Small biology labs keep asking us for an incubator and a shaker in one box, because they've run out of bench. Please design a benchtop shaking incubator for them. It has to fit in 800 mm each way, handles and all, and two people lift it on to the bench, so aim for 70 kg without glassware. I want at least 110 litres inside and room to shake twelve 500 ml conical flasks (ISO 1773, 105 mm across, 34 mm neck), or 6 kg of other ware. Their protocols call for a 25 mm circle at up to 250 rpm. When nothing is being shaken they want at least five shelf levels, 15 kg on each.

It should hold up to 70 °C, and bake itself out at 100 °C between projects. They want to see the flasks without letting the heat out, and whatever they look through must stay under 45 °C outside with 70 °C in the chamber and 30 °C in the lab. One hand opens the door, with 60 N at most, and the handle takes a 150 N tug. Nobody should have to lean into a hot box to reach the back row. Media gets spilled: what catches it comes out without tools or wipes down with 70% ethanol. It runs off 230 V through a standard C13 lead, under 1 kW, and one stuck control part must not cook the cultures or the lab.

We'd build about 600 a year, as a mid-priced product. We're a sheet-metal shop with some moulding and turning. Keep press tools for where they really earn their money, and remember that anything needing heat treatment has to go to an outside shop.

The designer's answer:

**What the shaking and the heat ask for**

A flask with 230 ml of medium and a stopper weighs 0.42 kg, so twelve come to 5.0 kg. I rate the table for 7.5 kg at 300 rpm, to have something in hand. On a 12.5 mm radius that is 0.0125 × 31.4² = 12.3 m/s², so 7.5 kg pulls sideways with 93 N, five times a second. On a bench that must be balanced out.

At 100 °C the chamber's sides lose about 1.0 m² × 0.045/0.044 × 75 K = 77 W through 44 mm of mineral wool. With rear, window and edges I allow 200 W. A 750 W heater leaves 550 W to warm some 33 kg of metal, mostly steel: 33 × 500 × 75/550 is about 40 minutes. With a 100 W supply for everything else the total is 850 W.

**Where the drive goes**

The drive could sit under the chamber. That would fit the height, but rotating shafts would pass through a floor that has to be washed, and the shaker could never come out. I put the whole shaker on a tray that slides on the lowest pair of shelf ledges. Its only electrical link to the cabinet is a floating 24 V drawer connector. The price is that motor, belt and bearings live in the heat, so they are bought for it. They stay in for a 100 °C bake and come out for anything hotter.

**A chamber that is its own rack**

The chamber is 550 x 550 x 415 mm, 125 litres, in welded 304 stainless. Bolted-in racks would trap spills, so six ledges, 80 mm apart, are pressed into each side wall. This is where press tools earn their money. The ledges slope at 45° and wipe clean. Loaded shelves push the walls apart, so a hoop of four folded ribs ties the chamber round.

A shelf has four cross rods of 7.94 mm. With 20 kg spread evenly, an inner one carries about 66 N over the middle 483 mm of its 540 mm span: 33 × (270 − 121) over 49 mm³ is 100 MPa.

Behind a baffle, a 150 mm radial impeller draws air through the middle, throws it over the heater and returns it through slots at both sides.

**Making every flask run the same circle**

One crank alone would let the table turn. Two cranks have dead points where the second can reverse. Three cranks, not in line, have none, and they carry the table at three points. The first is driven and the others idle.

A motor running directly at 300 rpm would be bulky. A flat 3000 rpm motor with a round belt fits inside the tray, and pulley radii of 15 and 110 mm give 7.33:1, so 300 rpm needs 2200.

The counterweights are the solid half of the big pulley (65 kg mm) and two steel half-discs (22 each): 110 kg mm in all. That balances 110/12.5 = 8.8 kg, which is the 4.2 kg of carrier and table plus 4.6 kg on top. About 11 N is left with twelve flasks, and about 50 N with empty clamps.

**Keeping the tray from walking**

The tray slides on PTFE strips. Its 18 kg gives roughly 177/0.707 × 0.1 = 25 N of friction, less than the 50 N of unbalance, so it needs a lock. Bolts would need tools. Instead, half a turn of two knobs swings a bevelled cam into a gap in each lowest ledge and wedges the tray 2.8 mm back into two rubber buffers. These push with 40 N each, 80 N in all. What the rubber keeps of that after bakes is to be tested. A cross pin stops each cam just past dead centre.

**Reaching the back row**

The tray draws out 170 mm, which brings the back row from 347 to 177 mm behind the cabinet's front. Its rims run under bumps in the walls, which hold it down if someone presses on the front. Flasks push down into four spring fingers with a garter spring round them. A screwed ring would need a second hand.

**Seeing in without burning a hand**

Taking 0.17 m²K/W for an air gap, 0.13 for the outside film and 0.04 for the stirred inside, two panes would reach 30 + 40 × 0.13/0.34 = 45 °C, right at the limit. Three reach 30 + 40 × 0.13/0.51 = 40 °C. I use three 4 mm panes, the inner two borosilicate, toughened by a glassworks.

The door shuts on a silicone lip squeezed 2.5 mm. A latch would need a moving handle. Two moulded strikes snap into U-shaped springs inside the door, so a plain pull opens it. The handle is a 30 x 16 mm aluminium tube with a 2 mm wall. At 200 N in the middle it sees 200 × 666/4 over 685 mm³, or 49 MPa. Steel plates behind the thin sheet spread the hinge loads.

**When a control part sticks**

Mains to the heater passes a solid-state relay, a safety relay and a thermal cut-out in series. The board drops the safety relay 3 K over the set value, and a second sensor element watches the first. The cut-out opens at 135 °C without any electronics.

A hung board could hold both relays on, and the cut-out alone would save the lab but not the cultures. So the safety relay's coil line also runs through a separate limiter. It has a sensor element of its own and sits in the rear cover above the mains switch, where the user sets it 3 K over the cultures' temperature.

**Making 600 a year**

- Case, door and tray are laser-cut and folded, which needs one bend radius per gauge and holes clear of the bends. The case is two L-shaped shells of one outline, one turned over, spot welded and powder coated.
- Table and tray cover are turret punched, because the table needs drawn collars for its threads and the cover needs raised rims.
- The drip pan is drawn in one stroke.
- Pod, strikes, handle brackets, front bar and knobs are injection moulded, with draft and thin, even walls. Gasket and window seal are pressed in silicone.
- Drive base and carrier are aluminium plate, each with its three bearing seats bored in one set-up so that the crank spacings match. Journals and pins are turned. Springs and clamps are folded from hard-rolled strip, so only the glass needs heat treatment.
- Motors, heater, relays, limiter, supply, sensors, bearings, belt, hinges, buffers and feet are bought.

**Order of assembly**

Weld and coat the case. Weld the chamber, fit heater, sensors and wool, and slide it in from behind. Screw it to the front through plastic spacers and tuck in the gasket. Fit the electrics pan with the fan motor, then the rear cover with the limiter, impeller and baffle. Assemble the shaker on the bench, the cranks in phase, and slide it in over the drip pan. Build the door and hang it last.

**Check against the brief**

- 800 mm each way: met, 715 wide, 717 deep and 726 high over hinges, handle and vent.
- 70 kg: missed. That stays the target, but I estimate 83 kg. With the 18 kg shaker lifted out, two people carry about 65 kg. So the shaker travels in a carton of its own, in foam that holds table and tray still, and goes in on the bench. The packed carton is to be drop-tested before the first delivery. Will you accept two lifts, or must 13 kg come out of the steel and glass?
- 110 litres: met, 125.
- Twelve flasks: met as drawn, twelve places. But with the tray locked, the back clamps pass the baffle by 484 − (413 + 54.5 + 12.5 + 2.8) = 1.2 mm, within the error of folded sheet: the drive has to sit further forward. 6 kg of other ware: the table has M4 holes to hold it and is rated at 7.5 kg, to be tested at speed. A weak spot is that the four hand screws stand 11.5 mm above the table: a rack broader than the 220 mm between them needs feet.
- 25 mm circle: met by the 12.5 mm throw. 250 rpm: the ratio allows it; running hot under load is to be tested.
- Five levels at 15 kg: six levels with the shaker lifted out, though only one shelf comes with the cabinet. The shelf is worked at 20 kg; the pressed ledges and thin walls are to be tested with all levels loaded.
- 70 °C and the 100 °C bake: heater power suffices on paper; evenness, the shaker's life and the lowest temperature it holds against the heat of motor and fan are to be tested.
- Window under 45 °C: 40 °C estimated, to be tested.
- Door at 60 N: 49 N estimated, to be tested.
- 150 N on the handle: the bar is good for it, with 49 MPa at 200 N against a yield of 170; the moulded brackets are to be tested.
- Back row: met by the draw; a hand still reaches 177 mm in, but nobody leans in. The tray has no outer stop, only a line at 170 mm, because it must also lift out freely. Pulled further, a hot, full tray can drop on the user, so a safe end to the draw is missed: it needs a catch that stops it there until a hand frees it, to be tested with a hard pull. The bumps in the walls slope at 45° and would push a sprung catch aside. A square stop for it has to be worked out, and a release that a hand reaches without touching hot metal. The shelf has no outer stop either, and needs one.
- Spills: met with the tray in. Shaker, drip pan and shelf come out by hand; clamps and table are wiped. Some drips through the table's open threads on to the tray cover, where screws that need a key would keep a cloth away. So four knurled hand screws hold the table: with the shaker out it lifts off, and the carrier leaves 10 mm above the cover for a cloth. Turned with 0.5 N m, each screw clamps with about 0.5/(0.2 × 0.005) = 500 N. That gives 4 × 500 × 0.15 = 300 N of friction against (7.5 + 3.1) × 12.3 = 130 N at 300 rpm. They are to be tested for staying tight. With the tray drawn, its front drains drip on the bench, up to 103 mm before the case, and have to move back. Ethanol ignites at about 365 °C and the heater can reach 450 °C: a cooler heater has to be chosen.
- C13 lead, under 1 kW: met, C14 inlet and 850 W.
- One stuck part: met for a stuck relay or a failed sensor element, and for a hung control board as long as the limiter is set: it opens the safety relay whatever the board does. How far the chamber still warms after that is to be tested. A weak spot is that the limiter is set by hand, and at the rear, where it's hard to read with the cabinet against a wall: left at 103 °C after a bake, it won't save the next cultures from a hung board. That stays open: it has to move to the front and reset itself after a bake.
- Mid price: not costed; parts, work and press tools have to be priced at 600 a year.

One more trade-off: the lock knobs are meant to be turned together. One turned alone squeezes both buffers and takes about twice the effort. If one hand can't manage that, the knobs must grow.

**Still to be drawn**

The model that follows doesn't have this yet:
- Tray catch: it holds up its release.
- Outer stop for the shelf.
- Drive further forward, and the tray's front drains further back.
- Cooler heater.
- Limiter at the front that resets itself after a bake.

design.py (build123d, millimetres) builds the pieces and their assembly, and ends with product, the parts list, where each made piece names the folder of its shop programs. Its other words: bodies: what moves as one, the first standing still; joins: how the copies of a body hold; joints: a tree, each at 0 in the pose drawn; after: joints that move first; holds_by: the pair that keeps a setting, or hand, or load; loose: taken away before the rest moves; stops: copies that meet at the end of a range; loops: pins that close a linkage; couples: gears, screws, belts and cables; cables: drawn only; order: each copy with the way it comes from, and how far; show: about six seconds of the product at work; comes_out: pulls right out; bends: pressed aside as the other moves; carries: the load of its use; yearly: how many are made in a year; spec: the ratings, loads, sizes and flows of such a product. Part 1 of 3:

FILE: design.py
"""Benchtop shaking incubator, 125 L, 80 C: a warm-air cabinet with a removable orbital shaker."""
from itertools import pairwise, product as grid
from math import acos, atan, cos, dist, radians, sin, sqrt, tan

from build123d import *


# Sheet gauges; each is bent at an inside radius of its own thickness
THIN, SHEET, STOUT, PLATE = 0.91, 1.21, 1.52, 1.9
BEND, SEAM = 2 * SHEET, 0.2
PILOT, CLEAR = 3.0, 4.5  # for 3.9 tapping screws

# Case and door. Upright pieces are drawn as seen from the front: x to the right, y up, z toward the user.
WIDTH, DEPTH, FOOT_H = 700, 635, 20
HALF, MID = WIDTH / 2, FOOT_H + WIDTH / 2
DOOR_D, DOOR_GAP, RETURN = 56, 10, 63
FRONT, OPENING = DOOR_D + DOOR_GAP, HALF - RETURN
REAR_RETURN = 25
CASE_BACK = DEPTH - THIN - SHEET
FOOT_X, FOOT_IN = 325, 39
FEET = list(grid((-FOOT_X, FOOT_X), (FRONT + FOOT_IN, CASE_BACK - FOOT_IN)))
DOUBLER_T, DOUBLER_IN = 3.42, 3  # plates inside the case that spread the loads of feet and hinges
FRONT_ROW, REAR_ROW = 293.5, 337
FRONT_SCREWS = [*grid((-FRONT_ROW, -100, 100, FRONT_ROW), (-FRONT_ROW, FRONT_ROW)), *grid((-FRONT_ROW, FRONT_ROW), (-280, -100, 100, 280))]
REAR_SCREWS = [*grid((-220, 220), (-REAR_ROW, REAR_ROW)), *grid((-REAR_ROW, REAR_ROW), (-220, 220))]
PAN_SCREWS = [(0, -REAR_ROW), (0, REAR_ROW), (-REAR_ROW, 0), (REAR_ROW, 0)]  # hold pan and chamber while the cover is off
CAP_X, CAP_V, CAP_HOLE = 328, 335, (34, 12)
SWITCH_V, SWITCH_D = 328, 6
HINGE_V, HINGE_PITCH, HINGE_REACH, LEAF_T = 315, 30, 25, 7
HINGE_X, HINGE_Y = HALF + LEAF_T, DOOR_D + DOOR_GAP / 2
HINGE_ROWS = [s * HINGE_V + d * HINGE_PITCH / 2 for s, d in grid((1, -1), (1, -1))]
CLINCH_D, FOOT_NUT_D, BUSH_D = 6.4, 10.5, 12
STRIKE_X, STRIKE_V, STRIKE_PITCH, STRIKE_T = -305, 203, 55, 3
STRIKE_ROWS = [s * STRIKE_V + d * STRIKE_PITCH / 2 for s, d in grid((1, -1), (1, -1))]
NOSE_W, NOSE_T, NOSE_H, BARB_Z, BARB_H = 24, 4, 33, 17.6, 4.5
CATCH_X, CATCH_PITCH, CATCH_T, CATCH_PLATE_T = -18, 35, 0.61, 4.76
CATCH_SCREWS = [(STRIKE_X + CATCH_X, s * STRIKE_V + d * CATCH_PITCH / 2) for s, d in grid((1, -1), (1, -1))]
LINER, LINER_ROW = 606, 296
LINER_SCREWS = [*grid((-150, 150), (-LINER_ROW, LINER_ROW)), *grid((-LINER_ROW, LINER_ROW), (-155, 155))]
WINDOW, WINDOW_R, BORDER, SEAL_W = 400, 25, 25, 16
TAPE_T, OUTER_PANE_T, PANE_T, SPACER_H, SPACER_W = 1, 4, 4, 17.5, 5  # three panes
OUTER_PANE, INNER_PANE = (WINDOW + 2 * BORDER, 4), (WINDOW + 4 * SPACER_W, WINDOW_R + 2 * SPACER_W)  # side and corner radius
LAMP_L, LAMP_T = 340, 2.5  # light strips in the window's reveal
PANE_YS = [SHEET + n * (SPACER_H + PANE_T) for n in (1, 2)]
HANDLE_X, HANDLE_OUT, BAR_W, BAR_D, BAR_R, BAR_WALL = -257, 56, 30, 16, 6, 2
ARM_DROP, HANDLE_SCREW, BRACKET_T = 17, 11, 3
HANDLE_SCREWS = [(HANDLE_X, s * (HALF - HANDLE_SCREW)) for s in (1, -1)]
LOCK_X, LOCK_HOLE, NAME_V = -333, 22, -271

# Control pod, about its own middle on the door's face
POD_W, POD_H, POD_D, POD_WALL, POD_LIP = 258, 99, 25, 3, 39
POD_V = HALF + POD_WALL - POD_H / 2
GLASS_W, GLASS_H, GLASS_R, GLASS_T, GLASS_HOLE = 240, 79, 2, 2, 10
DISPLAY, DISPLAY_AT, DIAL_AT, PILOT_LAMP_AT = (170, 28), (-24, 7), (90, -14), (-89, -13)
KEYS = [(-100, -17), (-8, -17), (47, -17), (77, 15), (97, 15)]
USB_V, KNOB_D, KNOB_H, KEY_D, PIPE_D = -17, 32, 12, 9, 4
POD_SCREWS = [(x, -35) for x in (-100, 0, 100)]
PANEL, PANEL_AT, PANEL_Z, BOARD_T = (238, 64), (3, 4), 9, 1.6
BOARD_FACE = PANEL_Z + BOARD_T
PANEL_SCREWS = list(grid((-111, 20, 106), (-23, 30)))
POD_HOLE = (30, POD_V + 18)  # for the cables

# Chamber
CHAMBER, CHAMBER_R, FLANGE = 550, 35, 604
GASKET_FOOT, GASKET_W, GASKET_WALL, GASKET_SQUEEZE, SPACER_D = 1.5, 11, 1.5, 2.5, 8
MOUTH = FRONT + SHEET + GASKET_FOOT
WALL_Y, BAFFLE_Y, REAR_Y, PAN_Y = MOUTH + SHEET, 484, 524, 565
WALL_L, WALL_X, WALL_H = REAR_Y - WALL_Y, CHAMBER / 2, CHAMBER - 2 * CHAMBER_R - 10
LEDGE_Z, LEDGE_PITCH, LEDGE_COUNT, LEDGE_H, LEDGE_TOP, LEDGE_R = 181, 80, 6, 8, 5, 3
LEDGE_FROM, LEDGE_TO, BUMP_Y, BUMP_UP, BUMP_TOP = 80, 432, 137, 33, 8
CREST_X = WALL_X - LEDGE_H
RIB_Y, RIB_W, HANGER_X, HANGER_V, HANGER_L, HANGER_W = 380, 25, 250, 60, 120, 18
HANGER_SCREWS = list(grid((-HANGER_X - HANGER_W / 2, HANGER_X + HANGER_W / 2), (HANGER_V - HANGER_L / 3, HANGER_V + HANGER_L / 3)))
DRIP_W, DRIP_L, DRIP_H, DRIP_Y = 520, 390, 20, 275
SHELF_L, SHELF_ROD, SHELF_WIRE, SHELF_WIRES, SHELF_X = 400, 7.94, 2.5, 24, 270
SHELF_R, BUTT, WIRE_L, WIRE_PITCH, CROSS_L = 12, 0.25, SHELF_L - 2, 21, 2 * SHELF_X - SHELF_ROD
RAIL_L, RAIL_PLAY, TILT_PIN_D = 360, 1.3, 6  # anti-tilt rails on the shelf's sides, alike either way round
# Of up to six shelves, only the one that comes with the cabinet is drawn, on the top ledges
SHELF_Z = LEDGE_Z + (LEDGE_COUNT - 1) * LEDGE_PITCH + LEDGE_TOP / 2 + SHELF_X - CREST_X + SHELF_ROD / sqrt(2)
# Over the top ledges the ceiling's corner leaves no room for a bump: welded pins take its place
TILT_PIN_YS, TILT_PIN_V = (BUMP_Y, BUMP_Y + 100), SHELF_Z + 1.5 * SHELF_ROD + RAIL_PLAY + TILT_PIN_D / 2 - MID

# Air, heat and electrics behind the baffle
POSTS, POST_D, POST_L = list(grid((-200, 200), (-200, 200))), 12.7, PAN_Y - BAFFLE_Y - THIN
VENT_AT, VENT_D, VENT_WALL, VENT_L, VENT_FALL, VENT_HOLE = (-110, 200), 50.8, 1.2, 130, 2, 60
VENT_OUT = (VENT_AT[0], VENT_AT[1] - (DEPTH - REAR_Y) * tan(radians(VENT_FALL)))
HEATER_LEGS, HEATER_D, SOCKET_HOLE = [(-30, -110), (30, -110)], 8, 30  # a box spanner reaches the heater's nuts from the bay
SENSOR_AT, CUT_OUT_AT, PROBE_D, SEAL_T = (0, -85), (60, 150), 8, 1
SENSOR_L = REAR_Y - BAFFLE_Y + 17  # its tip stands before the baffle, in the air that returns to the fan
IMPELLER_Y, IMPELLER_D, BLADES = 514, 150, 6
FAN_SCREWS = list(grid((-36, 36), (-36, 36)))
WOOL, PAN = 640, 644
SUPPLY_AT, SUPPLY_PITCH, RELAY_AT, RELAY_PITCH = (-190, -70), 122.5, (-60, -230), 47.6
SAFETY_AT, SAFETY_PITCH = (30, -230), 44
UNIT_SCREWS = [*FAN_SCREWS, *[(x + s * pitch / 2, v) for (x, v), pitch in ((RELAY_AT, RELAY_PITCH), (SAFETY_AT, SAFETY_PITCH)) for s in (-1, 1)]]
INLET_AT, INLET_PITCH, HARNESS_AT = (-240, -270), 40, (305, 305)
LIMITER_AT, LIMITER = (-240, 60), (71, 29)  # in the rear cover, where the user can set it
EARTH_AT, STRAPS_AT, STRAP_HOLE, CLIP_REACH, STUD_FLANGE = (-170, -285), (-100, -290), (-130, -245), 11, 1.5
CONTROL, CONTROL_AT, STANDOFF_H = (120, 80), (200, -60), 8
CONTROL_SCREWS = list(grid((-55, 55), (-35, 35)))
CONNECTOR_AT, CONNECTOR, OVERTRAVEL = (160, 166 - MID), (30, 14), 4.5

TABLE_W, TABLE_L, TABLE_Y, SKIRT, HOLE_PITCH = 480, 340, 293, 10, 60
TABLE_T, TABLE_COLLAR = 2.28, 1.6
THROW = 12.5  # half the 25 orbit
TRAY_Z, TRAY_H, TRAY_X, TRAY_FRONT, TRAY_BACK = 146, 41, 265.5, 112, 464
GLIDE_T, GLIDE_W, GLIDE_L, GLIDE_X, BEAM_W, BEAM_H = 1, 7, 330, 270.5, 30, 20
DRAWN, RIM_H, COVER_HOLE = 170, 3.5, 44  # the safe draw, and the rims that keep spills from the cranks
COVER_X, RIM_D, LINE = TRAY_X - STOUT - 1, COVER_HOLE + 4, (30, 2)
DRAW_LINES = [(s * (COVER_X - 18), FRONT + DRAWN) for s in (-1, 1)]  # level with the case's front at the safe draw
TRAY_SCREWS = [*grid((-190, 0, 190), (131,)), *grid((-150, 150), (TRAY_BACK - 10,))]
BAR_L, BAR_Y, BAR_H, FRONT_WALL = 530, 76, 32, 3
BAR_TOP = TRAY_Z + TRAY_H + THIN + FRONT_WALL
KNOB_X, KNOB_Z, CAM_THROW, CAM_T, CAM_BEVEL, BAR_SKIN = 252, 175, 6, 7, 4, 2.5
CAM_Y, CAM_D, CAM_BORE, CAM_GAP, LOCK_DRAW = TRAY_FRONT, 29, 6.32, (122, 130), 2.8  # locked, the tray is drawn so far into its buffers
SIDE_Y = CAM_Y + CAM_T + 4
KNOB_GAP = 1.5  # holds the wave spring, whose friction keeps a lock set
SPINDLE_D, SPINDLE_HOLE, SPINDLE_L, SPINDLE_TAIL, CLIP_D, CLIP_GROOVE = 6.35, 6.6, CAM_Y + CAM_T - BAR_Y + KNOB_GAP + 8.5, 3, 5, 0.8
STOP_D, STOP_L, STOP_REACH, STOP_HOLE, THRUST_T = 3, 14, 9.5, 3.5, 1.6  # a cross pin stops each lock, and takes its pull through a washer
STOP_Y = TRAY_FRONT - BAR_SKIN - THRUST_T - STOP_D / 2 - 0.4
PINS = [(0, 60), (-150, -60), (150, -60)]  # from the table's middle; the first is driven
CRANK_Y = TABLE_Y - THROW
MOTOR_AT, MOTOR_D, MOTOR_BOLTS, MOTOR_PLATE_PITCH = (0, -110), 43, 22, 70
BASE_SCREWS = [(-110, -80), (110, -80), (-45, 55), (45, 55)]
BEAM_YS = sorted({CRANK_Y + y for _, y in BASE_SCREWS})
TABLE_SCREWS = list(grid((-120, 120), (-60, 60)))
RELIEFS = [(0, 0), (0, -HOLE_PITCH), *grid((-HOLE_PITCH, HOLE_PITCH), repeat=2)]  # in the carrier, under the table's threads
BEARING_D, BEARING_BORE, BEARING_W, SHOULDER_D = 24, 12, 6, 21  # 6901
KEEPERS = [(0, 42), (-132, -60), (132, -60)]  # screws whose washers keep the outer rings in their seats
WASHER_D, WASHER_T = 15, 1.2
BASE_T, WEB_T, CARRIER_T, JOURNAL_COLLAR, PIN_COLLAR = 19.05, 12.7, 12.7, 5, 14
SHANK_D, SHANK_L, COLLAR_D, PRESS, SEAT_FIT, END_PLAY = 8, 12, 15, 0.04, 0.005, 0.2
HOUSING_FIT = 0.02  # N7, with retaining compound for 180 C: the load runs round the outer rings, and at 80 C the aluminium has grown 0.017 more than they
PIN_FIT = -0.01  # g6: the load stands still on these inner rings, so screws clamp them and the carrier lifts off by hand
PULLEY_R, PINION_R, BELT_D, BELT_UP, WEIGHT_R, MOTOR_SHAFT = 110, 15, 4, 4, 70, 4
PINION_RIM, PINION_H, PINION_HUB, SET_SCREW_Z = 7, 13, 14, 10
BASE_Z = TRAY_Z + STOUT
BASE_TOP = BASE_Z + BASE_T
WEB_Z = BASE_TOP + JOURNAL_COLLAR
CARRIER_Z = WEB_Z + WEB_T + PIN_COLLAR
TABLE_Z = CARRIER_Z + CARRIER_T + TABLE_T

# Clamps for 500 ml conical flasks to ISO 1773: 105 across, neck 34
PLACES = [(x, TABLE_Y + y) for y, x in grid((-120, 0, 120), (-180, -60, 60, 180))]
FLASK_D, FLASK_H, FLASK_HEEL, NECK_D, NECK_Z, FLASK_WALL = 105, 183, 14, 34, 145, 1.5
CLAMP_T, FINGER_W, GARTER_D = 0.46, 12, 4
KNEE, WAIST, FLARE, FLARE_L = (54.3, 10), (41.7, 54), radians(25), 22  # the feet cradle the flask's heel; the empty clamp's tips stand 96 apart
LEAN = atan((KNEE[0] - WAIST[0]) / (WAIST[1] - KNEE[1]))
NEST = (GARTER_D / 2 + CLAMP_T) / cos((LEAN + FLARE) / 2)
GARTER_R, GARTER_Z = WAIST[0] + NEST * cos((LEAN - FLARE) / 2), WAIST[1] + NEST * sin((LEAN - FLARE) / 2)
FLASK_Z = TABLE_Z + CLAMP_T

ON, UNDER = (Align.CENTER, Align.CENTER, Align.MIN), (Align.CENTER, Align.CENTER, Align.MAX)
CUT = Mode.SUBTRACT


def folded(points, t, r=None):
    """The section of a sheet that lies to the left of a line of points; r is the inside radius of its bends."""
    points, left = [Vector(p) for p in points], Vector(0, 0, 1).cross
    ways = [(b - a).normalized() for a, b in pairwise(points)]
    with BuildSketch() as section:
        with BuildLine():
            for skin in (0, t):
                start = points[0] + left(ways[0]) * skin
                for corner, (a, b) in zip(points[1:], pairwise(ways)):
                    setback = ((r or t) + t * (a.cross(b).Z > 0)) * tan(acos(a.dot(b)) / 2)
                    leg = Line(start, corner - a * setback + left(a) * skin)
                    start = corner + b * setback + left(b) * skin
                    TangentArc(leg @ 1, start, tangent=a)
                Line(start, points[-1] + left(ways[-1]) * skin)
            for end in (0, -1):
                Line(points[end], points[end] + left(ways[end]) * t)
        make_face()
    return section.sketch


def channel(points, length, t, r=None):
    """A folded sheet along x; points are (y, z)."""
    with BuildPart() as part:
        with BuildSketch(Plane.YZ):
            add(folded(points, t, r))
        extrude(amount=length / 2, both=True)
    return part.part


def both_sides(points):
    """One side of a section, then its mirror image."""
    return points + [(-y, z) for y, z in reversed(points)]


def frame(inside, radius, width):
    """A square band with round corners."""
    with BuildSketch() as band:
        RectangleRounded(inside + 2 * width, inside + 2 * width, radius + width)
        RectangleRounded(inside, inside, radius, mode=CUT)
    return band.sketch


def turned(points):
    """A solid of revolution about z; points are (r, z)."""
    with BuildPart() as part:
        with BuildSketch(Plane.XZ):
            Polygon(*points, align=None)
        revolve(axis=Axis.Z)
    return part.part


def holes(places, d, z=0, depth=None):
    """Holes along z in the part that is being built: through, or a depth each way from z."""
    with Locations(*[(x, y, z) for x, y in places]):
        Cylinder(d / 2, 2 * (depth or 100), mode=CUT)


def pair(centre, pitch):
    return [(centre[0] + side * pitch / 2, centre[1]) for side in (-1, 1)]


def moved(places, by):
    return [(x + by[0], y + by[1]) for x, y in places]


def tapped_hole(d, pitch, depth):
    """A blind thread down from z = 0, with three pitches of drilled hole and the drill's point under it."""
    r, end = (d - pitch) / 2, -depth - 3 * pitch
    return turned([(0, 0), (d / 2, 0), (d / 2, -depth), (r, -depth), (r, end), (0, end - 0.6 * r)])


# ---------------------------------------------------------------- Case

def case_shell():
    """The roof, one side and a lip of the other side. Two of these, one turned over, close the case."""
    length, inner = CASE_BACK - FRONT, HALF - REAR_RETURN
    with BuildPart() as shell:
        with BuildSketch(Plane.XY.offset(-BEND)):
            add(folded([(inner, OPENING), (HALF, OPENING), (HALF, HALF), (-HALF, HALF), (-HALF, -OPENING), (-inner, -OPENING)], SHEET))
        extrude(amount=2 * BEND - length)
        add(channel([(inner, -length), (HALF, -length), (HALF, 0), (OPENING, 0)], WIDTH - 2 * BEND, SHEET))
        add(channel([(inner, -length), (HALF, -length), (HALF, 0), (OPENING, 0)], 2 * (OPENING - BEND), SHEET), rotation=(0, 0, 90))
        with BuildSketch():  # the front flanges run on to close the corners
            with Locations((0, HALF - (RETURN + BEND) / 2)):
                Rectangle(WIDTH, RETURN - BEND)
            with Locations((-HALF + (RETURN + BEND) / 2, 0)):
                Rectangle(RETURN - BEND, 2 * (OPENING - SEAM))
        extrude(amount=-SHEET)
        holes(FRONT_SCREWS, CLEAR, depth=BEND)
        holes([(STRIKE_X, v) for v in (*STRIKE_ROWS, -18, 18)], PILOT, depth=BEND)  # for the strikes, and for the keeper of a lock
        holes(REAR_SCREWS + PAN_SCREWS, PILOT, -length, BEND)
        with BuildSketch(Plane.YZ):  # hinge holes; those on the left are plugged
            with Locations([(v, FRONT - HINGE_Y - HINGE_REACH) for v in HINGE_ROWS]):
                Circle(CLINCH_D / 2)
        extrude(amount=WIDTH, both=True, mode=CUT)
    return shell.part


def make_upper_shell():
    with BuildPart() as shell:
        add(case_shell())
        with BuildSketch():
            with Locations((-CAP_X, CAP_V), (CAP_X, CAP_V)):
                RectangleRounded(*CAP_HOLE, 3)
        extrude(amount=-SHEET, mode=CUT)
        holes([(0, SWITCH_V)], SWITCH_D, depth=BEND)
        holes([(-210, 338), (210, 338)], 6, depth=BEND)  # for the stacking kit
    return shell.part


def make_lower_shell():
    with BuildPart() as shell:
        add(case_shell(), rotation=(0, 0, 180))
        with BuildSketch(Plane.XZ.offset(HALF)):
            with Locations([(x, FRONT - y) for x, y in FEET]):
                Circle(FOOT_NUT_D / 2)
        extrude(amount=-SHEET, mode=CUT)
        holes(grid((-246, -176, 176, 246), (-338,)), 6, depth=BEND)  # for the stacking kit
    return shell.part


def make_foot_plate():  # lies in a corner of the floor; the origin is on the foot
    with BuildPart() as plate:
        with BuildSketch():
            with Locations((FOOT_X + DOUBLER_IN - HALF, DOUBLER_IN - FOOT_IN)):
                RectangleRounded(50, 90, 2, align=Align.MIN)
            Circle(FOOT_NUT_D / 2, mode=CUT)
        extrude(amount=DOUBLER_T / 2, both=True)
    return plate.part


def make_hinge_plate():
    with BuildPart() as plate:
        with BuildSketch():
            with Locations((0, 8)):
                RectangleRounded(50, 49, 2)
        extrude(amount=DOUBLER_T)
        holes(pair((0, 0), HINGE_PITCH), CLINCH_D)
    return plate.part


def make_electrics_pan():
    deep = CASE_BACK + SHEET - PAN_Y
    with BuildPart() as pan:
        rim = [(HALF - 1, SHEET - deep), (PAN / 2, SHEET - deep), (PAN / 2, 0)]
        with PolarLocations(0, 2, 0, 180):
            add(channel(both_sides(rim), PAN - 2 * BEND, SHEET))
        holes(REAR_SCREWS + PAN_SCREWS + HANGER_SCREWS, CLEAR)
        holes(POSTS, 5.5)
        holes([(0, 0), SENSOR_AT, CUT_OUT_AT], 18)
        holes(HEATER_LEGS, SOCKET_HOLE)
        holes([VENT_OUT], VENT_HOLE)
        holes([HARNESS_AT, CONNECTOR_AT, STRAP_HOLE], BUSH_D)
        holes(UNIT_SCREWS, PILOT)
        holes(pair(SUPPLY_AT, SUPPLY_PITCH), 2.3)
        holes(moved(CONTROL_SCREWS, CONTROL_AT), 4.2)
        holes([EARTH_AT, STRAPS_AT], 4)
    return pan.part


def make_rear_cover():
    with BuildPart() as cover:
        with BuildSketch():
            RectangleRounded(WIDTH - 2, WIDTH - 2, 3)
            with Locations((100, -270), (100, 270)), GridLocations(14, 0, 20, 1):
                SlotOverall(50, 4, rotation=90, mode=CUT)
            with Locations(INLET_AT):
                RectangleRounded(28.5, 60.5, 1, mode=CUT)
            with Locations(LIMITER_AT):
                Rectangle(*LIMITER, mode=CUT)
        extrude(amount=-THIN)
        holes([VENT_OUT], VENT_HOLE)
        holes([*PAN_SCREWS, CUT_OUT_AT], 10)  # round the pan's screw heads and the cut-out's reset button
        holes(REAR_SCREWS, CLEAR)
        holes(pair(INLET_AT, INLET_PITCH), 3.4)
    return cover.part


def make_cap():
    w, h = CAP_HOLE
    with BuildPart() as cap:
        with BuildSketch():
            RectangleRounded(44, 24, 5)
        extrude(amount=2.5)
        fillet(cap.edges().group_by(Axis.Z)[-1], 1)
        with BuildSketch():
            RectangleRounded(w, h, 3)
        extrude(amount=-3)
        with BuildSketch(Plane.XY.offset(-SHEET - 0.1)):  # a barb behind the sheet
            RectangleRounded(w + 1.2, h + 1.2, 3.6)
        extrude(amount=SHEET + 0.1 - 3, taper=15)
        with BuildSketch():
            RectangleRounded(w - 4, h - 4, 1)
        extrude(amount=-3, mode=CUT)
    return cap.part


def make_grommet():
    with BuildPart() as grommet:
        add(make_cap())
        Hole(3.8)
    return grommet.part


def make_strike():
    """A barbed nose between two posts on which the shut door stands."""
    with BuildPart() as strike:
        with BuildSketch():
            RectangleRounded(16, 74, 3)
        extrude(amount=STRIKE_T)
        with BuildSketch(Plane.XY.offset(STRIKE_T)):
            with GridLocations(0, 44, 1, 2):
                Rectangle(16, 3)
        extrude(amount=DOOR_GAP - STRIKE_T, taper=1)
        with BuildSketch(Plane.XZ):
            x = NOSE_T / 2
            Polygon((-x - 1.2, STRIKE_T), (x, STRIKE_T), (x, BARB_Z), (x + BARB_H, BARB_Z + BARB_H), (x + 1, NOSE_H), (x - 0.7, NOSE_H), (x - 1, BARB_Z + BARB_H + 1), (-x, BARB_Z), align=None)
        extrude(amount=NOSE_W / 2, both=True)
        with BuildSketch(Plane.YZ):
            with Locations((0, STRIKE_T)):
                Trapezoid(NOSE_W + 4, NOSE_H - STRIKE_T, 89, align=(Align.CENTER, Align.MIN))
                Trapezoid(NOSE_W, NOSE_H - STRIKE_T, 88, align=(Align.CENTER, Align.MIN), mode=CUT)
        extrude(amount=8, both=True, mode=CUT)
        holes([(0, -STRIKE_PITCH / 2), (0, STRIKE_PITCH / 2)], CLEAR)
    return strike.part


# ---------------------------------------------------------------- Chamber

def wall_form(lift):
    """The die under a side wall (lift 0), or the same with the sheet on it. x runs back from the mouth, z into the chamber."""
    grow, rows = lift * tan(radians(22.5)), [LEDGE_Z - MID + n * LEDGE_PITCH for n in range(LEDGE_COUNT)]
    spread = 2 * (LEDGE_H + grow - THIN * tan(radians(22.5)))
    # The lowest ledge is broken for the platform's lock
    ledges = [(LEDGE_FROM, CAM_GAP[0], rows[0]), (CAM_GAP[1], LEDGE_TO, rows[0]), *[(LEDGE_FROM, LEDGE_TO, v) for v in rows[1:]]]
    with BuildPart() as form:
        with Locations((WALL_L / 2, 0, lift - THIN)):
            Box(WALL_L, WALL_H, 10, align=UNDER)
        with BuildSketch(Plane.XY.offset(lift - THIN)):
            for start, end, v in ledges:
                with Locations(((start + end) / 2 - WALL_Y, v)):
                    SlotCenterToCenter(end - start - LEDGE_TOP - 2 * LEDGE_H, LEDGE_TOP + spread)
            with Locations([(BUMP_Y - WALL_Y, v + BUMP_UP) for v in rows[:-1]]):  # anti-tilt bumps
                Circle((BUMP_TOP + spread) / 2)
        extrude(amount=LEDGE_H, taper=45)
        levels = form.edges().filter_by(Plane.XY).group_by(Axis.Z)
        roots = [e for e in levels[1] if 1 < e.center().X < WALL_L - 1 and abs(e.center().Y) < WALL_H / 2 - 1]
        fillet(roots, LEDGE_R - lift)
        fillet(form.edges().group_by(Axis.Z)[-1], LEDGE_R - THIN + lift)
    return form.part


def make_left_wall():
    with BuildPart() as wall:
        add(wall_form(THIN))
        add(wall_form(0), mode=CUT)
        with Locations((0, 0, -THIN)):
            Box(3 * WALL_L, 2 * WALL_H, 20, align=UNDER, mode=CUT)
    return wall.part


def make_right_wall():
    with BuildPart() as wall:
        add(make_left_wall())
        mirror(about=Plane.YZ, mode=Mode.REPLACE)
    return wall.part


def make_chamber_floor():
    """Floor and ceiling alike, with the chamber's round corners."""
    x, rise = WALL_X + THIN, (CHAMBER - WALL_H) / 2
    with BuildPart() as floor:
        add(channel([(-x, rise), (-x, -THIN), (x, -THIN), (x, rise)], WALL_L, THIN, CHAMBER_R), rotation=(0, 0, 90))
    return floor.part


def make_chamber_flange():
    with BuildPart() as flange:
        with BuildSketch():
            RectangleRounded(FLANGE, FLANGE, 3)
            RectangleRounded(CHAMBER, CHAMBER, CHAMBER_R, mode=CUT)
        extrude(amount=-SHEET)
        holes(FRONT_SCREWS, PILOT)
    return flange.part


def make_rear_wall():
    with BuildPart() as wall:
        with BuildSketch():
            RectangleRounded(CHAMBER + 2 * THIN, CHAMBER + 2 * THIN, CHAMBER_R + THIN)
        extrude(amount=-THIN)
        holes(POSTS, POST_D + 0.1)
        holes([VENT_AT], VENT_D + 0.2)
        holes(HEATER_LEGS, 12.5)
        holes([SENSOR_AT, CUT_OUT_AT], PROBE_D + 0.5)
        holes([(0, 0)], 10)
        holes([CONNECTOR_AT], BUSH_D)
    return wall.part


def make_wall_rib():  # four make a hoop round the chamber, which keeps loaded shelves from spreading its walls
    return channel([(-RIB_W, 0), (0, 0), (0, RIB_W)], CHAMBER + 36, THIN)


def make_hanger():  # hangs the chamber's rear wall on the electrics pan
    rise = PAN_Y - REAR_Y - THIN - SHEET
    with BuildPart() as hanger:
        add(channel([(-HANGER_W, 0), (0, 0), (0, rise), (HANGER_W, rise)], HANGER_L, SHEET))
        holes(pair((0, HANGER_W / 2), 2 * HANGER_L / 3), PILOT)
    return hanger.part


def make_post():  # carries the baffle, and leads the platform's push into the electrics pan
    with BuildPart() as post:
        Cylinder(POST_D / 2, POST_L, align=ON)
        chamfer(post.edges().filter_by(GeomType.CIRCLE), 0.4)
        with Locations(Plane.XY.offset(POST_L), Plane.YX):
            add(tapped_hole(5, 0.8, 11), mode=CUT)
    return post.part


def make_vent_tube():  # falls to the rear and ends outside the case, so that condensate drips clear of the electrics
    with BuildPart() as tube:
        Cylinder(VENT_D / 2, VENT_L, align=ON)
        Hole(VENT_D / 2 - VENT_WALL)
    return tube.part


def make_baffle():
    """Its sides are folded back to the rear wall, so that a shelf can't push it into the fan."""
    x = CREST_X - 1
    with BuildPart() as baffle:
        with BuildSketch():
            RectangleRounded(2 * (x - 2 * THIN), CHAMBER - 4, CHAMBER_R - 2)
        extrude(amount=-THIN)
        add(channel(both_sides([(x, BAFFLE_Y - REAR_Y + 0.5), (x, 0)]), WALL_H, THIN), rotation=(0, 0, 90))
        with BuildSketch():
            with GridLocations(490, 40, 2, 12), GridLocations(20, 0, 2, 1):  # warm air out
                SlotOverall(28, 8, rotation=90)
            with PolarLocations(45, 24):  # fan intake
                SlotOverall(44, 4.5)
            with Locations(CONNECTOR_AT):
                Rectangle(*CONNECTOR)
        extrude(amount=-THIN, mode=CUT)
        holes([*POSTS, SENSOR_AT], 5.5)
    return baffle.part


def make_impeller():
    with BuildPart() as impeller:
        with BuildSketch():
            Circle(30)
            with PolarLocations(IMPELLER_D / 4, BLADES):
                Rectangle(IMPELLER_D / 2, 14)
            with BuildSketch(mode=CUT):
                Circle(3.05)
                Rectangle(8, 5.1, mode=Mode.INTERSECT)
        extrude(amount=THIN)
        with PolarLocations(IMPELLER_D / 2 - 19, BLADES):
            add(channel([(0, 0), (7 + 2 * THIN, 0), (7 + 2 * THIN, 24)], 38, THIN))
    return impeller.part


def make_gasket():
    """A lip of 60 Shore A that rises from its foot at the mouth and curls outward, so that the wet side is one smooth face.
    The foot's edge is tucked between case and chamber, notched round the spacers, and pulls out from the front."""
    height, crown, hem = MOUTH - DOOR_D - THIN + GASKET_SQUEEZE, 5, 3.5
    with BuildPart() as gasket:
        with BuildSketch():
            add(frame(CHAMBER + 1, CHAMBER_R + 0.5, GASKET_W))
        extrude(amount=height)
        fillet(gasket.edges().group_by(Axis.Z)[-1], crown)
        with BuildPart(mode=CUT) as hollow:
            with BuildSketch():
                add(frame(CHAMBER + 1 + 2 * GASKET_WALL, CHAMBER_R + 0.5 + GASKET_WALL, GASKET_W - 2 * GASKET_WALL))
            extrude(amount=height - GASKET_WALL)
            fillet(hollow.edges().group_by(Axis.Z)[-1], crown - GASKET_WALL)
        with BuildSketch():
            add(frame(CHAMBER + 1 + GASKET_W, CHAMBER_R + 0.5 + GASKET_W / 2, GASKET_W))
        extrude(amount=height - hem, mode=CUT)
        with BuildSketch():
            RectangleRounded(2 * FRONT_ROW, 2 * FRONT_ROW, 3)
            Rectangle(2 * OPENING, 2 * OPENING, mode=CUT)
            add(frame(CHAMBER + 1, CHAMBER_R + 0.5, GASKET_W + 3))
        extrude(amount=GASKET_FOOT + 0.3)
        holes(FRONT_SCREWS, SPACER_D)
    return gasket.part


def drip_form(inset):
    """The drip pan's outside (inset 0) or inside, filled and carried on past the rim."""
    shrink = inset * tan(radians(22.5))
    with BuildPart() as form:
        with BuildSketch(Plane.XY.offset(inset)):
            RectangleRounded(DRIP_W - 2 * (DRIP_H + shrink), DRIP_L - 2 * (DRIP_H + shrink), 25 - shrink)
        extrude(amount=DRIP_H + 10 - inset, taper=-45)
        fillet(form.edges().group_by(Axis.Z)[0], 8 - inset)
    return form.part


def make_drip_pan():
    with BuildPart() as pan:
        add(drip_form(0))
        add(drip_form(THIN), mode=CUT)
        split(bisect_by=Plane.XY.offset(DRIP_H), keep=Keep.BOTTOM)
    return pan.part


def make_shelf_frame():
    """Its ends meet under the right anti-tilt rail, which bridges them."""
    x, y = SHELF_X, (SHELF_L - SHELF_ROD) / 2
    with BuildPart() as hoop:
        with BuildLine():
            FilletPolyline((x, BUTT), (x, y), (-x, y), (-x, -y), (x, -y), (x, -BUTT), radius=SHELF_R)
        with BuildSketch(Plane.XZ.offset(-BUTT)):
            with Locations((x, 0)):
                Circle(SHELF_ROD / 2)
        sweep()
    return hoop.part


def make_shelf_bar():
    with BuildPart() as bar:
        Cylinder(SHELF_ROD / 2, CROSS_L, rotation=(0, 90, 0))
    return bar.part


def make_shelf_rail():  # runs under the wall's bump or pins when the shelf is drawn
    with BuildPart() as rail:
        Cylinder(SHELF_ROD / 2, RAIL_L, rotation=(90, 0, 0))
    return rail.part


def make_shelf_wire():
    with BuildPart() as wire:
        Cylinder(SHELF_WIRE / 2, WIRE_L, rotation=(90, 0, 0))
    return wire.part


# ---------------------------------------------------------------- Door

def make_door_pan():  # top and bottom have return flanges; those of the sides are welded in as rails
    rim, side = [(OPENING, -DOOR_D), (HALF, -DOOR_D), (HALF, 0)], [(HALF, SHEET + SEAM - DOOR_D), (HALF, 0)]
    with BuildPart() as pan:
        add(channel(both_sides(rim), WIDTH - 2 * BEND, SHEET))
        add(channel(both_sides(side), WIDTH - 2 * BEND, SHEET), rotation=(0, 0, 90))
        with BuildSketch(Plane.XY.offset(-BEND)):  # the walls and flanges run on to close the corners
            with GridLocations(0, WIDTH - SHEET, 1, 2):
                Rectangle(WIDTH, SHEET)
        extrude(amount=2 * BEND - DOOR_D)
        with BuildSketch(Plane.XY.offset(-DOOR_D)):
            with GridLocations(0, WIDTH - RETURN - BEND, 1, 2):
                Rectangle(WIDTH, RETURN - BEND)
        extrude(amount=SHEET)
        with BuildSketch():
            RectangleRounded(WINDOW, WINDOW, WINDOW_R)
        extrude(amount=-SHEET, mode=CUT)
        holes([(LOCK_X, 0)], LOCK_HOLE, depth=BEND)
        holes(moved(POD_SCREWS, (0, POD_V)), CLEAR, depth=BEND)
        holes([POD_HOLE], BUSH_D, depth=BEND)
        holes(HANDLE_SCREWS, 5.5, depth=BEND)
        holes(HANDLE_SCREWS, 10, -DOOR_D, BEND)
        holes(LINER_SCREWS, PILOT, -DOOR_D, BEND)
        with BuildSketch(Plane.XY.offset(-DOOR_D)):
            with Locations((CAP_X, -CAP_V), (CAP_X, CAP_V)):
                RectangleRounded(*CAP_HOLE, 3)
        extrude(amount=SHEET, mode=CUT)
        with BuildSketch(Plane.YZ):
            with Locations([(v, HINGE_REACH - HINGE_Y) for v in HINGE_ROWS]):
                Circle(CLINCH_D / 2)
        extrude(amount=WIDTH, mode=CUT)
    return pan.part


def make_hinge_rail():
    with BuildPart() as rail:
        add(channel([(OPENING, -DOOR_D), (HALF - SHEET, -DOOR_D), (HALF - SHEET, 18 - DOOR_D)], 2 * (OPENING - SEAM), SHEET), rotation=(0, 0, -90))
        holes(LINER_SCREWS, PILOT)
    return rail.part


def make_catch_rail():
    with BuildPart() as rail:
        add(make_hinge_rail(), rotation=(0, 0, 180))
        with BuildSketch(Plane.XY.offset(-DOOR_D)):
            with Locations((STRIKE_X, -STRIKE_V), (STRIKE_X, STRIKE_V)):
                RectangleRounded(16, 40, 1)
            with Locations((-312, 0)):  # for the bolt of a lock
                RectangleRounded(10, 60, 1)
        extrude(amount=SHEET, mode=CUT)
        holes(CATCH_SCREWS, CLEAR)
    return rail.part


def make_door_liner():
    with BuildPart() as liner:
        with BuildSketch():
            RectangleRounded(LINER, LINER, 2)
            RectangleRounded(WINDOW + 2 * SEAL_W + 0.5, WINDOW + 2 * SEAL_W + 0.5, WINDOW_R + SEAL_W, mode=CUT)
            with Locations((STRIKE_X, -STRIKE_V), (STRIKE_X, STRIKE_V)):
                RectangleRounded(28, 78, 2, mode=CUT)
        extrude(amount=-THIN)
        holes(LINER_SCREWS, CLEAR)
    return liner.part


def make_glazing_tape():
    """The black bonding frame that shows through the outer pane as its border."""
    with BuildPart() as tape:
        with BuildSketch():
            RectangleRounded(OUTER_PANE[0], *OUTER_PANE)
            RectangleRounded(WINDOW, WINDOW, WINDOW_R, mode=CUT)
        extrude(amount=TAPE_T)
    return tape.part


def pane(size, radius, t):
    with BuildPart() as glass:
        with BuildSketch():
            RectangleRounded(size, size, radius)
        extrude(amount=t)
    return glass.part


def make_outer_pane():
    return pane(*OUTER_PANE, OUTER_PANE_T)


def make_inner_pane():
    return pane(*INNER_PANE, PANE_T)


def make_pane_spacer():
    with BuildPart() as spacer:
        with BuildSketch():
            add(frame(WINDOW, WINDOW_R, SPACER_W))
        extrude(amount=SPACER_H)
        with Locations((0, LAMP_L / 2 + 5)):  # notches for the lamps' leads, through which the cavities also breathe
            Box(2 * WINDOW, 2, 2, align=ON, mode=CUT)
    return spacer.part


def make_window_seal():
    """The liner presses on its flange, and its inner wall on the last pane. z = 0 is the liner's hidden face."""
    wall, proud, reach = 3, 3, DOOR_D - PANE_YS[1]
    with BuildPart() as seal:
        with BuildSketch():
            add(frame(WINDOW, WINDOW_R, SEAL_W))
        extrude(amount=-proud)
        fillet(seal.edges().group_by(Axis.Z)[0], 2)
        with BuildSketch(Plane.XY.offset(-0.4)):
            add(frame(WINDOW + 2 * (SEAL_W - wall), WINDOW_R + SEAL_W - wall, 10))
        extrude(amount=wall)
        with BuildSketch():
            add(frame(WINDOW, WINDOW_R, wall))
        extrude(amount=reach + 1.5)
    return seal.part


def make_catch_spring():  # presses on the back of the strike's barb and draws the door shut; z = 0 is the cabinet's face
    z = DOOR_GAP + SHEET
    with BuildPart() as spring:
        add(channel([(CATCH_X - 7, z), (-9, z), (-9, 50), (8.6, 50), (8.6, BARB_Z + 7), (2, BARB_Z + 0.4), (6.8, BARB_Z - 4.4)], 46, CATCH_T, 2.5), rotation=(0, 0, -90))
        holes([(CATCH_X, -CATCH_PITCH / 2), (CATCH_X, CATCH_PITCH / 2)], CLEAR)
    return spring.part


def make_catch_plate():
    with BuildPart() as plate:
        with BuildSketch():
            RectangleRounded(12, CATCH_PITCH + 12, 2)
        extrude(amount=CATCH_PLATE_T)
        holes([(0, -CATCH_PITCH / 2), (0, CATCH_PITCH / 2)], 4)
    return plate.part


def make_handle_bar():
    with BuildPart() as bar:
        with BuildSketch():
            RectangleRounded(BAR_W, BAR_D, BAR_R)
            RectangleRounded(BAR_W - 2 * BAR_WALL, BAR_D - 2 * BAR_WALL, BAR_R - BAR_WALL, mode=CUT)
        extrude(amount=HALF - ARM_DROP, both=True)
    return bar.part


def bracket_moulding():
    """The origin is on the door's top front edge. A nut lies between the ribs, and a spigot plugs the bar."""
    tip, t = -HANDLE_OUT - BAR_D / 2 - 0.5, BRACKET_T
    with BuildPart() as bracket:
        with BuildSketch():
            with Locations((0, tip)):
                RectangleRounded(BAR_W + 1, 22 - tip, 6, align=(Align.CENTER, Align.MIN))
        extrude(amount=8, taper=2)
        with BuildSketch(Plane.YZ):
            Polygon((tip, 0), (22, 0), (22, t), (-5, 6), (-45, 4), (tip, 1), align=None)
        extrude(amount=BAR_W, both=True, mode=Mode.INTERSECT)
        with BuildSketch():
            with Locations((0, -t - 0.5)):
                RectangleRounded(100, 42, 1.5, align=(Align.CENTER, Align.MIN))
        extrude(amount=t)
        with BuildSketch():
            with Locations((0, -t - 0.5)):
                RectangleRounded(100, t + 0.5, 1.5, align=(Align.CENTER, Align.MIN))
        extrude(amount=-22, taper=0.6)
        with BuildSketch():
            with Locations((0, tip)):
                RectangleRounded(BAR_W + 1, 10 - tip, 6, align=(Align.CENTER, Align.MIN))
            split(bisect_by=Plane.XZ.offset(1))
        extrude(amount=-ARM_DROP, taper=1)
        with BuildSketch(Plane.XY.offset(-ARM_DROP)):
            with Locations((0, -HANDLE_OUT)):
                RectangleRounded(BAR_W - 2 * BAR_WALL - 0.1, BAR_D - 2 * BAR_WALL - 0.1, 4)
        extrude(amount=-12, taper=0.6)
        with BuildSketch(Plane.XY.offset(-ARM_DROP)):
            with Locations((0, -26.5)):
                Rectangle(8.4, 45)
                with GridLocations(19, 0, 2, 1):
                    Rectangle(6.4, 45)
        extrude(amount=ARM_DROP + 1.5, taper=0.6, mode=CUT)
        with BuildSketch(Plane.XY.offset(-ARM_DROP - 12)):
            with Locations((0, -HANDLE_OUT)):
                RectangleRounded(23.2, 9.2, 2.6)
        extrude(amount=ARM_DROP + 11, taper=0.6, mode=CUT)
    return bracket.part


def make_handle_bracket():
    with BuildPart() as bracket:
        add(bracket_moulding())
        with Locations(Plane((0, 0, -HANDLE_SCREW), z_dir=(0, 1, 0))):
            Hole(2.75, 8)
    return bracket.part


def make_lock_blank():
    with BuildPart() as blank:
        with BuildSketch():
            RectangleRounded(32, 70, 1.5)
        extrude(amount=2)
        with BuildSketch(Plane.XY.offset(2)):
            Circle(11)
            Circle(10, mode=CUT)
        extrude(amount=-0.5, mode=CUT)
        with BuildSketch():
            Circle(LOCK_HOLE / 2 - 0.15)
            Circle(LOCK_HOLE / 2 - 1.5, mode=CUT)
        extrude(amount=-2.5)
    return blank.part


def make_name_plate():
    with BuildPart() as plate:
        with BuildSketch():
            RectangleRounded(254, 28, 4)
        extrude(amount=THIN)
    return plate.part


def usb_notch():  # clears a USB micro-B plug's 10.6 x 8.5 overmould
    with BuildPart() as notch:
        with BuildSketch():
            with Locations((POD_W / 2 - 2, USB_V)):
                Rectangle(10, 13)
        extrude(amount=PANEL_Z + 4, taper=3)
    return notch.part


def make_pod():
    floor, w = POD_D - GLASS_T - POD_WALL, 2 * POD_WALL
    with BuildPart() as pod:
        with BuildSketch():
            RectangleRounded(POD_W, POD_H, 4)
        with BuildSketch(Plane.XY.offset(POD_D)):
            RectangleRounded(GLASS_W + 11, GLASS_H + 10, 4)
        loft()
        fillet(pod.edges().group_by(Axis.Z)[-1], 1.5)
        with BuildPart(mode=CUT) as hollow:
            with BuildSketch():
                RectangleRounded(POD_W - w, POD_H - w, 2)
            with BuildSketch(Plane.XY.offset(floor)):
                RectangleRounded(GLASS_W + 6.5, GLASS_H + 6, 2)
            loft()
            fillet(hollow.edges().group_by(Axis.Z)[-1], 0.8)
        with BuildSketch():  # the lip on top of the door
            with Locations((0, (POD_H - POD_WALL) / 2)):
                Rectangle(POD_W - 4, POD_WALL)
        extrude(amount=-POD_LIP, taper=0.6)
        with BuildSketch(Plane.XY.offset(floor)):
            with Locations(PANEL_SCREWS):
                Circle(3.3)
        extrude(amount=BOARD_FACE - floor, taper=1)
        with BuildSketch(Plane.XY.offset(floor)):
            with Locations(POD_SCREWS):
                Circle(4.2)
        extrude(amount=-floor, taper=0.6)
        with BuildSketch(Plane.XY.offset(POD_D)):
            RectangleRounded(GLASS_W + 0.6, GLASS_H + 0.6, 2.3)
        extrude(amount=-GLASS_T, mode=CUT)
        with BuildSketch(Plane.XY.offset(floor)):
            with Locations(DISPLAY_AT):
                Rectangle(DISPLAY[0] + 1, DISPLAY[1] + 1)
            with Locations(KEYS + [DIAL_AT]):
                Circle(5.5)
            with Locations(PILOT_LAMP_AT):
                Circle(PIPE_D / 2 + 0.05)
        extrude(amount=POD_WALL, mode=CUT)
        for places, d, z in ((PANEL_SCREWS, 2.4, BOARD_FACE), (POD_SCREWS, 3.3, 0)):
            with BuildSketch(Plane.XY.offset(z)):
                with Locations(places):
                    Circle(d / 2)
            extrude(amount=floor + 0.5 - z, taper=0.5, mode=CUT)
        add(usb_notch(), mode=CUT)
    return pod.part


def make_pod_glass():
    with BuildPart() as glass:
        with BuildSketch():
            RectangleRounded(GLASS_W, GLASS_H, GLASS_R)
        extrude(amount=GLASS_T)
        holes([DIAL_AT], GLASS_HOLE)
    return glass.part


def make_knob():
    with BuildPart() as knob:
        with BuildSketch():
            Circle(KNOB_D / 2)
        extrude(amount=KNOB_H, taper=3)
        fillet(knob.edges().group_by(Axis.Z)[-1], 1.5)
        with BuildPart(mode=CUT) as hollow:
            with BuildSketch():
                Circle(KNOB_D / 2 - 2)
            extrude(amount=KNOB_H - 2.5, taper=2)
            with BuildSketch(Plane.XY.offset(KNOB_H - 2.5)):
                Circle(4.5)
            extrude(amount=-6.5, taper=1, mode=CUT)
            fillet(hollow.edges().group_by(Axis.Z)[-1], 0.7)
        with BuildSketch():  # the teeth of the encoder's 6 mm shaft bite 0.2 into this bore
            Circle(2.93)
        extrude(amount=KNOB_H - 2.5, taper=0.5, mode=CUT)
    return knob.part


def board(size, screws):
    with BuildPart() as card:
        Box(*size, BOARD_T, align=ON)
        holes(screws, 3.2)
    return card.part


def on_panel(x, v):
    """A place on the pod, in the coordinates of the panel board, whose parts face the door."""
    return PANEL_AT[0] - x, v - PANEL_AT[1]


def make_panel_board():
    with BuildPart() as card:
        add(board(PANEL, [on_panel(*p) for p in PANEL_SCREWS]))
        holes([on_panel(DIAL_AT[0], DIAL_AT[1] + v) for v in (-5.6, 5.6)], 2)  # for the encoder's lugs
    return card.part


def make_control_board():
    return board(CONTROL, CONTROL_SCREWS)


# ---------------------------------------------------------------- Shaker

def make_tray():
    """Its flared rims slide on glides on the flanks of the lowest ledges, and rise to just under the anti-tilt bumps. The origin is under its floor, at the door's face."""
    flare, play = LEDGE_Z + LEDGE_TOP / 2 + GLIDE_T * sqrt(2) - CREST_X - TRAY_Z, 1.5
    x = WALL_X - play
    side = [(TRAY_X, 0), (TRAY_X, TRAY_X + flare), (x, x + flare), (x, LEDGE_Z + BUMP_UP - BUMP_TOP / 2 - LEDGE_H - TRAY_Z)]
    start, end = SIDE_Y, TRAY_BACK - 2 * STOUT
    with BuildPart() as tray:
        with Locations((0, (start + end) / 2)):
            add(channel(both_sides(side[::-1])[::-1], end - start, STOUT), rotation=(0, 0, 90))
        chamfer(tray.edges().filter_by(Axis.X).group_by(Axis.Z)[-1], 5)  # lead-ins under the bumps
        add(channel([(TRAY_FRONT + 27, TRAY_H), (TRAY_FRONT, TRAY_H), (TRAY_FRONT, 0), (TRAY_BACK, 0), (TRAY_BACK, TRAY_H), (TRAY_BACK - 18, TRAY_H)], 450, STOUT))
        holes(TRAY_SCREWS, 5.4, TRAY_H, 3)
        holes(moved(BASE_SCREWS, (0, CRANK_Y)), 5.5, depth=3)
        with BuildSketch():  # drains under the cover's edges and the motor
            with Locations((0, sum(BEAM_YS) / 2)), GridLocations(2 * TRAY_X - 26, BEAM_YS[1] - BEAM_YS[0] - 20, 2, 3):
                SlotOverall(40, 8, rotation=90)
            with Locations(MOTOR_XY):
                Circle(4)
        extrude(amount=STOUT, mode=CUT)
        with BuildSketch(Plane.XZ.offset(-TRAY_BACK)):
            with Locations((CONNECTOR_AT[0], CONNECTOR_AT[1] + MID - TRAY_Z)):
                Rectangle(*CONNECTOR)
        extrude(amount=STOUT, mode=CUT)
    return tray.part

def make_tray_beam():  # two under the floor carry the drive from side to side, and are the shaker's feet on the bench
    with BuildPart() as beam:
        add(channel(both_sides([(-BEAM_W / 2, BEAM_H), (-BEAM_W / 2, 0)]), 2 * (TRAY_X - 2 * STOUT), STOUT))
        chamfer(beam.edges().filter_by(Axis.Y).group_by(Axis.Z)[-1], 8)
        holes([(x, 0) for x, _ in BASE_SCREWS], 5.5)
    return beam.part


def make_glide():
    with BuildPart() as glide:
        with BuildSketch():
            RectangleRounded(GLIDE_W, GLIDE_L, 3)
        extrude(amount=GLIDE_T)
    return glide.part


def cover_sheet():
    """Spills run off its sides, to the drip pan; the upstand keeps them from the plug."""
    return channel([(SIDE_Y, 0), (TRAY_BACK, 0), (TRAY_BACK, 8)], 2 * COVER_X, THIN)


def make_tray_cover():
    with BuildPart() as cover:
        add(cover_sheet())
        for z, mode in ((THIN, Mode.ADD), (0, CUT)):
            with Locations([(*p, z) for p in AXLES]):
                Cone(RIM_D / 2 + RIM_H, RIM_D / 2, RIM_H, align=ON, mode=mode)
        holes(AXLES, COVER_HOLE)
        holes(TRAY_SCREWS, CLEAR)
        with BuildSketch(Plane.XY.offset(THIN)):
            with Locations(DRAW_LINES):
                Rectangle(*LINE)
        extrude(amount=-0.2, mode=CUT)
    return cover.part


def bar_moulding():
    """z = 0 is the underside of its top wall, which runs back as a lip over the tray."""
    t, deep, drop = FRONT_WALL, TRAY_FRONT - BAR_Y, BAR_H - FRONT_WALL
    slots = [(-100, 60), (0, 112), (100, 60)]
    with BuildPart() as bar:
        with BuildSketch():
            with Locations((0, BAR_Y + deep / 2)):
                RectangleRounded(BAR_L, deep, 4)
        extrude(amount=-drop, taper=0.6)
        with BuildSketch():
            with Locations((0, BAR_Y + deep / 2)):
                RectangleRounded(BAR_L, deep, 4)
            with Locations((0, TRAY_FRONT + 10)):
                RectangleRounded(450, 34, 4)
        extrude(amount=t)
        fillet(bar.edges().group_by(Axis.Z)[-1], 1.5)
        with BuildPart(mode=CUT) as hollow:
            with BuildSketch(Plane.XY.offset(-drop)):
                with Locations((0, BAR_Y + deep / 2)):
                    RectangleRounded(BAR_L - 2 * BAR_SKIN, deep - 2 * BAR_SKIN, 2)
            extrude(amount=drop, taper=0.6)
            fillet(hollow.edges().group_by(Axis.Z)[-1], 0.8)
        with BuildSketch():
            for x, w in slots:
                with Locations((x, BAR_Y + deep / 2)):
                    RectangleRounded(w + 5, 25, 4)
        extrude(amount=-14, taper=1)
        with BuildSketch(Plane.XY.offset(t)):
            for x, w in slots:
                with Locations((x, BAR_Y + deep / 2)):
                    RectangleRounded(w, 21, 2)
        extrude(amount=-14.5, taper=1, mode=CUT)
        with BuildSketch():  # ribs on which a lock's cross pin stops, open and locked
            with Locations(pair((0, BAR_Y + deep / 2), 2 * KNOB_X)), GridLocations(15, 0, 2, 1):
                Rectangle(2, deep - BAR_SKIN)
        extrude(amount=KNOB_Z + STOP_D / 2 - BAR_TOP + t, taper=0.6)
        with BuildSketch(Plane.XY.offset(t)):
            with Locations((-188, BAR_Y + deep / 2)):  # the badge's recess
                RectangleRounded(56, 16, 2)
            with Locations(pair((0, BAR_Y + 7), 2 * KNOB_X + 16)):  # the pointer's marks: a bar for locked, a ring for open
                Rectangle(1.5, 7)
            with Locations(pair((0, BAR_Y + 7), 2 * KNOB_X - 20)):
                Circle(3.5)
                Circle(2, mode=CUT)
        extrude(amount=-0.5, mode=CUT)
        with BuildSketch(Plane.XZ.offset(-BAR_Y)):  # the finger recess
            with Locations((0, -drop)):
                Trapezoid(344, 12, 45, align=(Align.CENTER, Align.MIN))
        extrude(amount=-4, mode=CUT)
        holes(TRAY_SCREWS[:3], CLEAR)
    return bar.part


def make_front_bar():
    with BuildPart() as bar:
        add(bar_moulding())
        with BuildSketch(Plane.XZ):
            with Locations([(x, KNOB_Z - BAR_TOP + FRONT_WALL) for x in (-KNOB_X, KNOB_X)]):
                Circle(SPINDLE_HOLE / 2)
        extrude(amount=-TRAY_FRONT, mode=CUT)
        with Locations([Plane((s * BAR_L / 2, STOP_Y, KNOB_Z - BAR_TOP + FRONT_WALL), z_dir=(s, 0, 0)) for s in (-1, 1)]):  # the stop pins are driven in here
            Hole(STOP_HOLE / 2, BAR_SKIN + 1)
    return bar.part


def make_lock_knob():
    with BuildPart() as knob:
        Cylinder(13, 3, align=ON)
        fillet(knob.edges().group_by(Axis.Z)[-1], 1.5)
        with BuildSketch(Plane.XY.offset(3)) as wing:  # it points the way that the cam stands
            Polygon((-10.5, -2.5), (11.4, -1), (11.4, 1), (-10.5, 2.5), align=None)
            fillet(wing.vertices(), 0.8)
            Circle(5.3)
        extrude(amount=8, taper=2)
        with BuildSketch():
            Circle(SPINDLE_D / 2 + 0.02)
        extrude(amount=8.5, taper=0.5, mode=CUT)
    return knob.part


def make_lock_spindle():  # knurled for knob and cam; a clip in its groove takes the cam's pull
    with BuildPart() as spindle:
        with Locations((0, 0, -SPINDLE_TAIL)):
            Cylinder(SPINDLE_D / 2, SPINDLE_L + SPINDLE_TAIL, align=ON)
        chamfer(spindle.edges().filter_by(GeomType.CIRCLE), 0.5)
        with BuildSketch():
            Circle(SPINDLE_D)
            Circle(CLIP_D / 2, mode=CUT)
        extrude(amount=-CLIP_GROOVE, mode=CUT)
        with Locations(Plane((0, 0, CAM_Y + CAM_T - STOP_Y), z_dir=(1, 0, 0))):
            Hole((STOP_D - 0.01) / 2)
    return spindle.part


def make_lock_cam():  # half a turn swings it into the ledge's gap, where its bevel wedges the tray back into the buffers
    with BuildPart() as cam:
        Cylinder(CAM_D / 2, CAM_T, align=ON)
        chamfer(cam.edges().group_by(Axis.Z)[-1], CAM_BEVEL)
        holes([(-CAM_THROW, 0)], CAM_BORE)
    return cam.part


def make_drive_base():
    with BuildPart() as base:
        with BuildSketch() as plan:
            Polygon((-175, -30), (-175, -90), (-55, -130), (55, -130), (175, -90), (175, -30), (55, 85), (-55, 85), align=None)
            fillet(plan.vertices(), 15)
            with Locations((0, MOTOR_AT[1] - 20)):
                SlotCenterToCenter(40, MOTOR_D + 5, rotation=90, mode=CUT)
        extrude(amount=-BASE_T)
        holes(PINS, SHOULDER_D)
        holes(PINS, BEARING_D - HOUSING_FIT, depth=2 * BEARING_W)
        holes(BASE_SCREWS + pair(MOTOR_AT, MOTOR_PLATE_PITCH) + KEEPERS, 5)
    return base.part
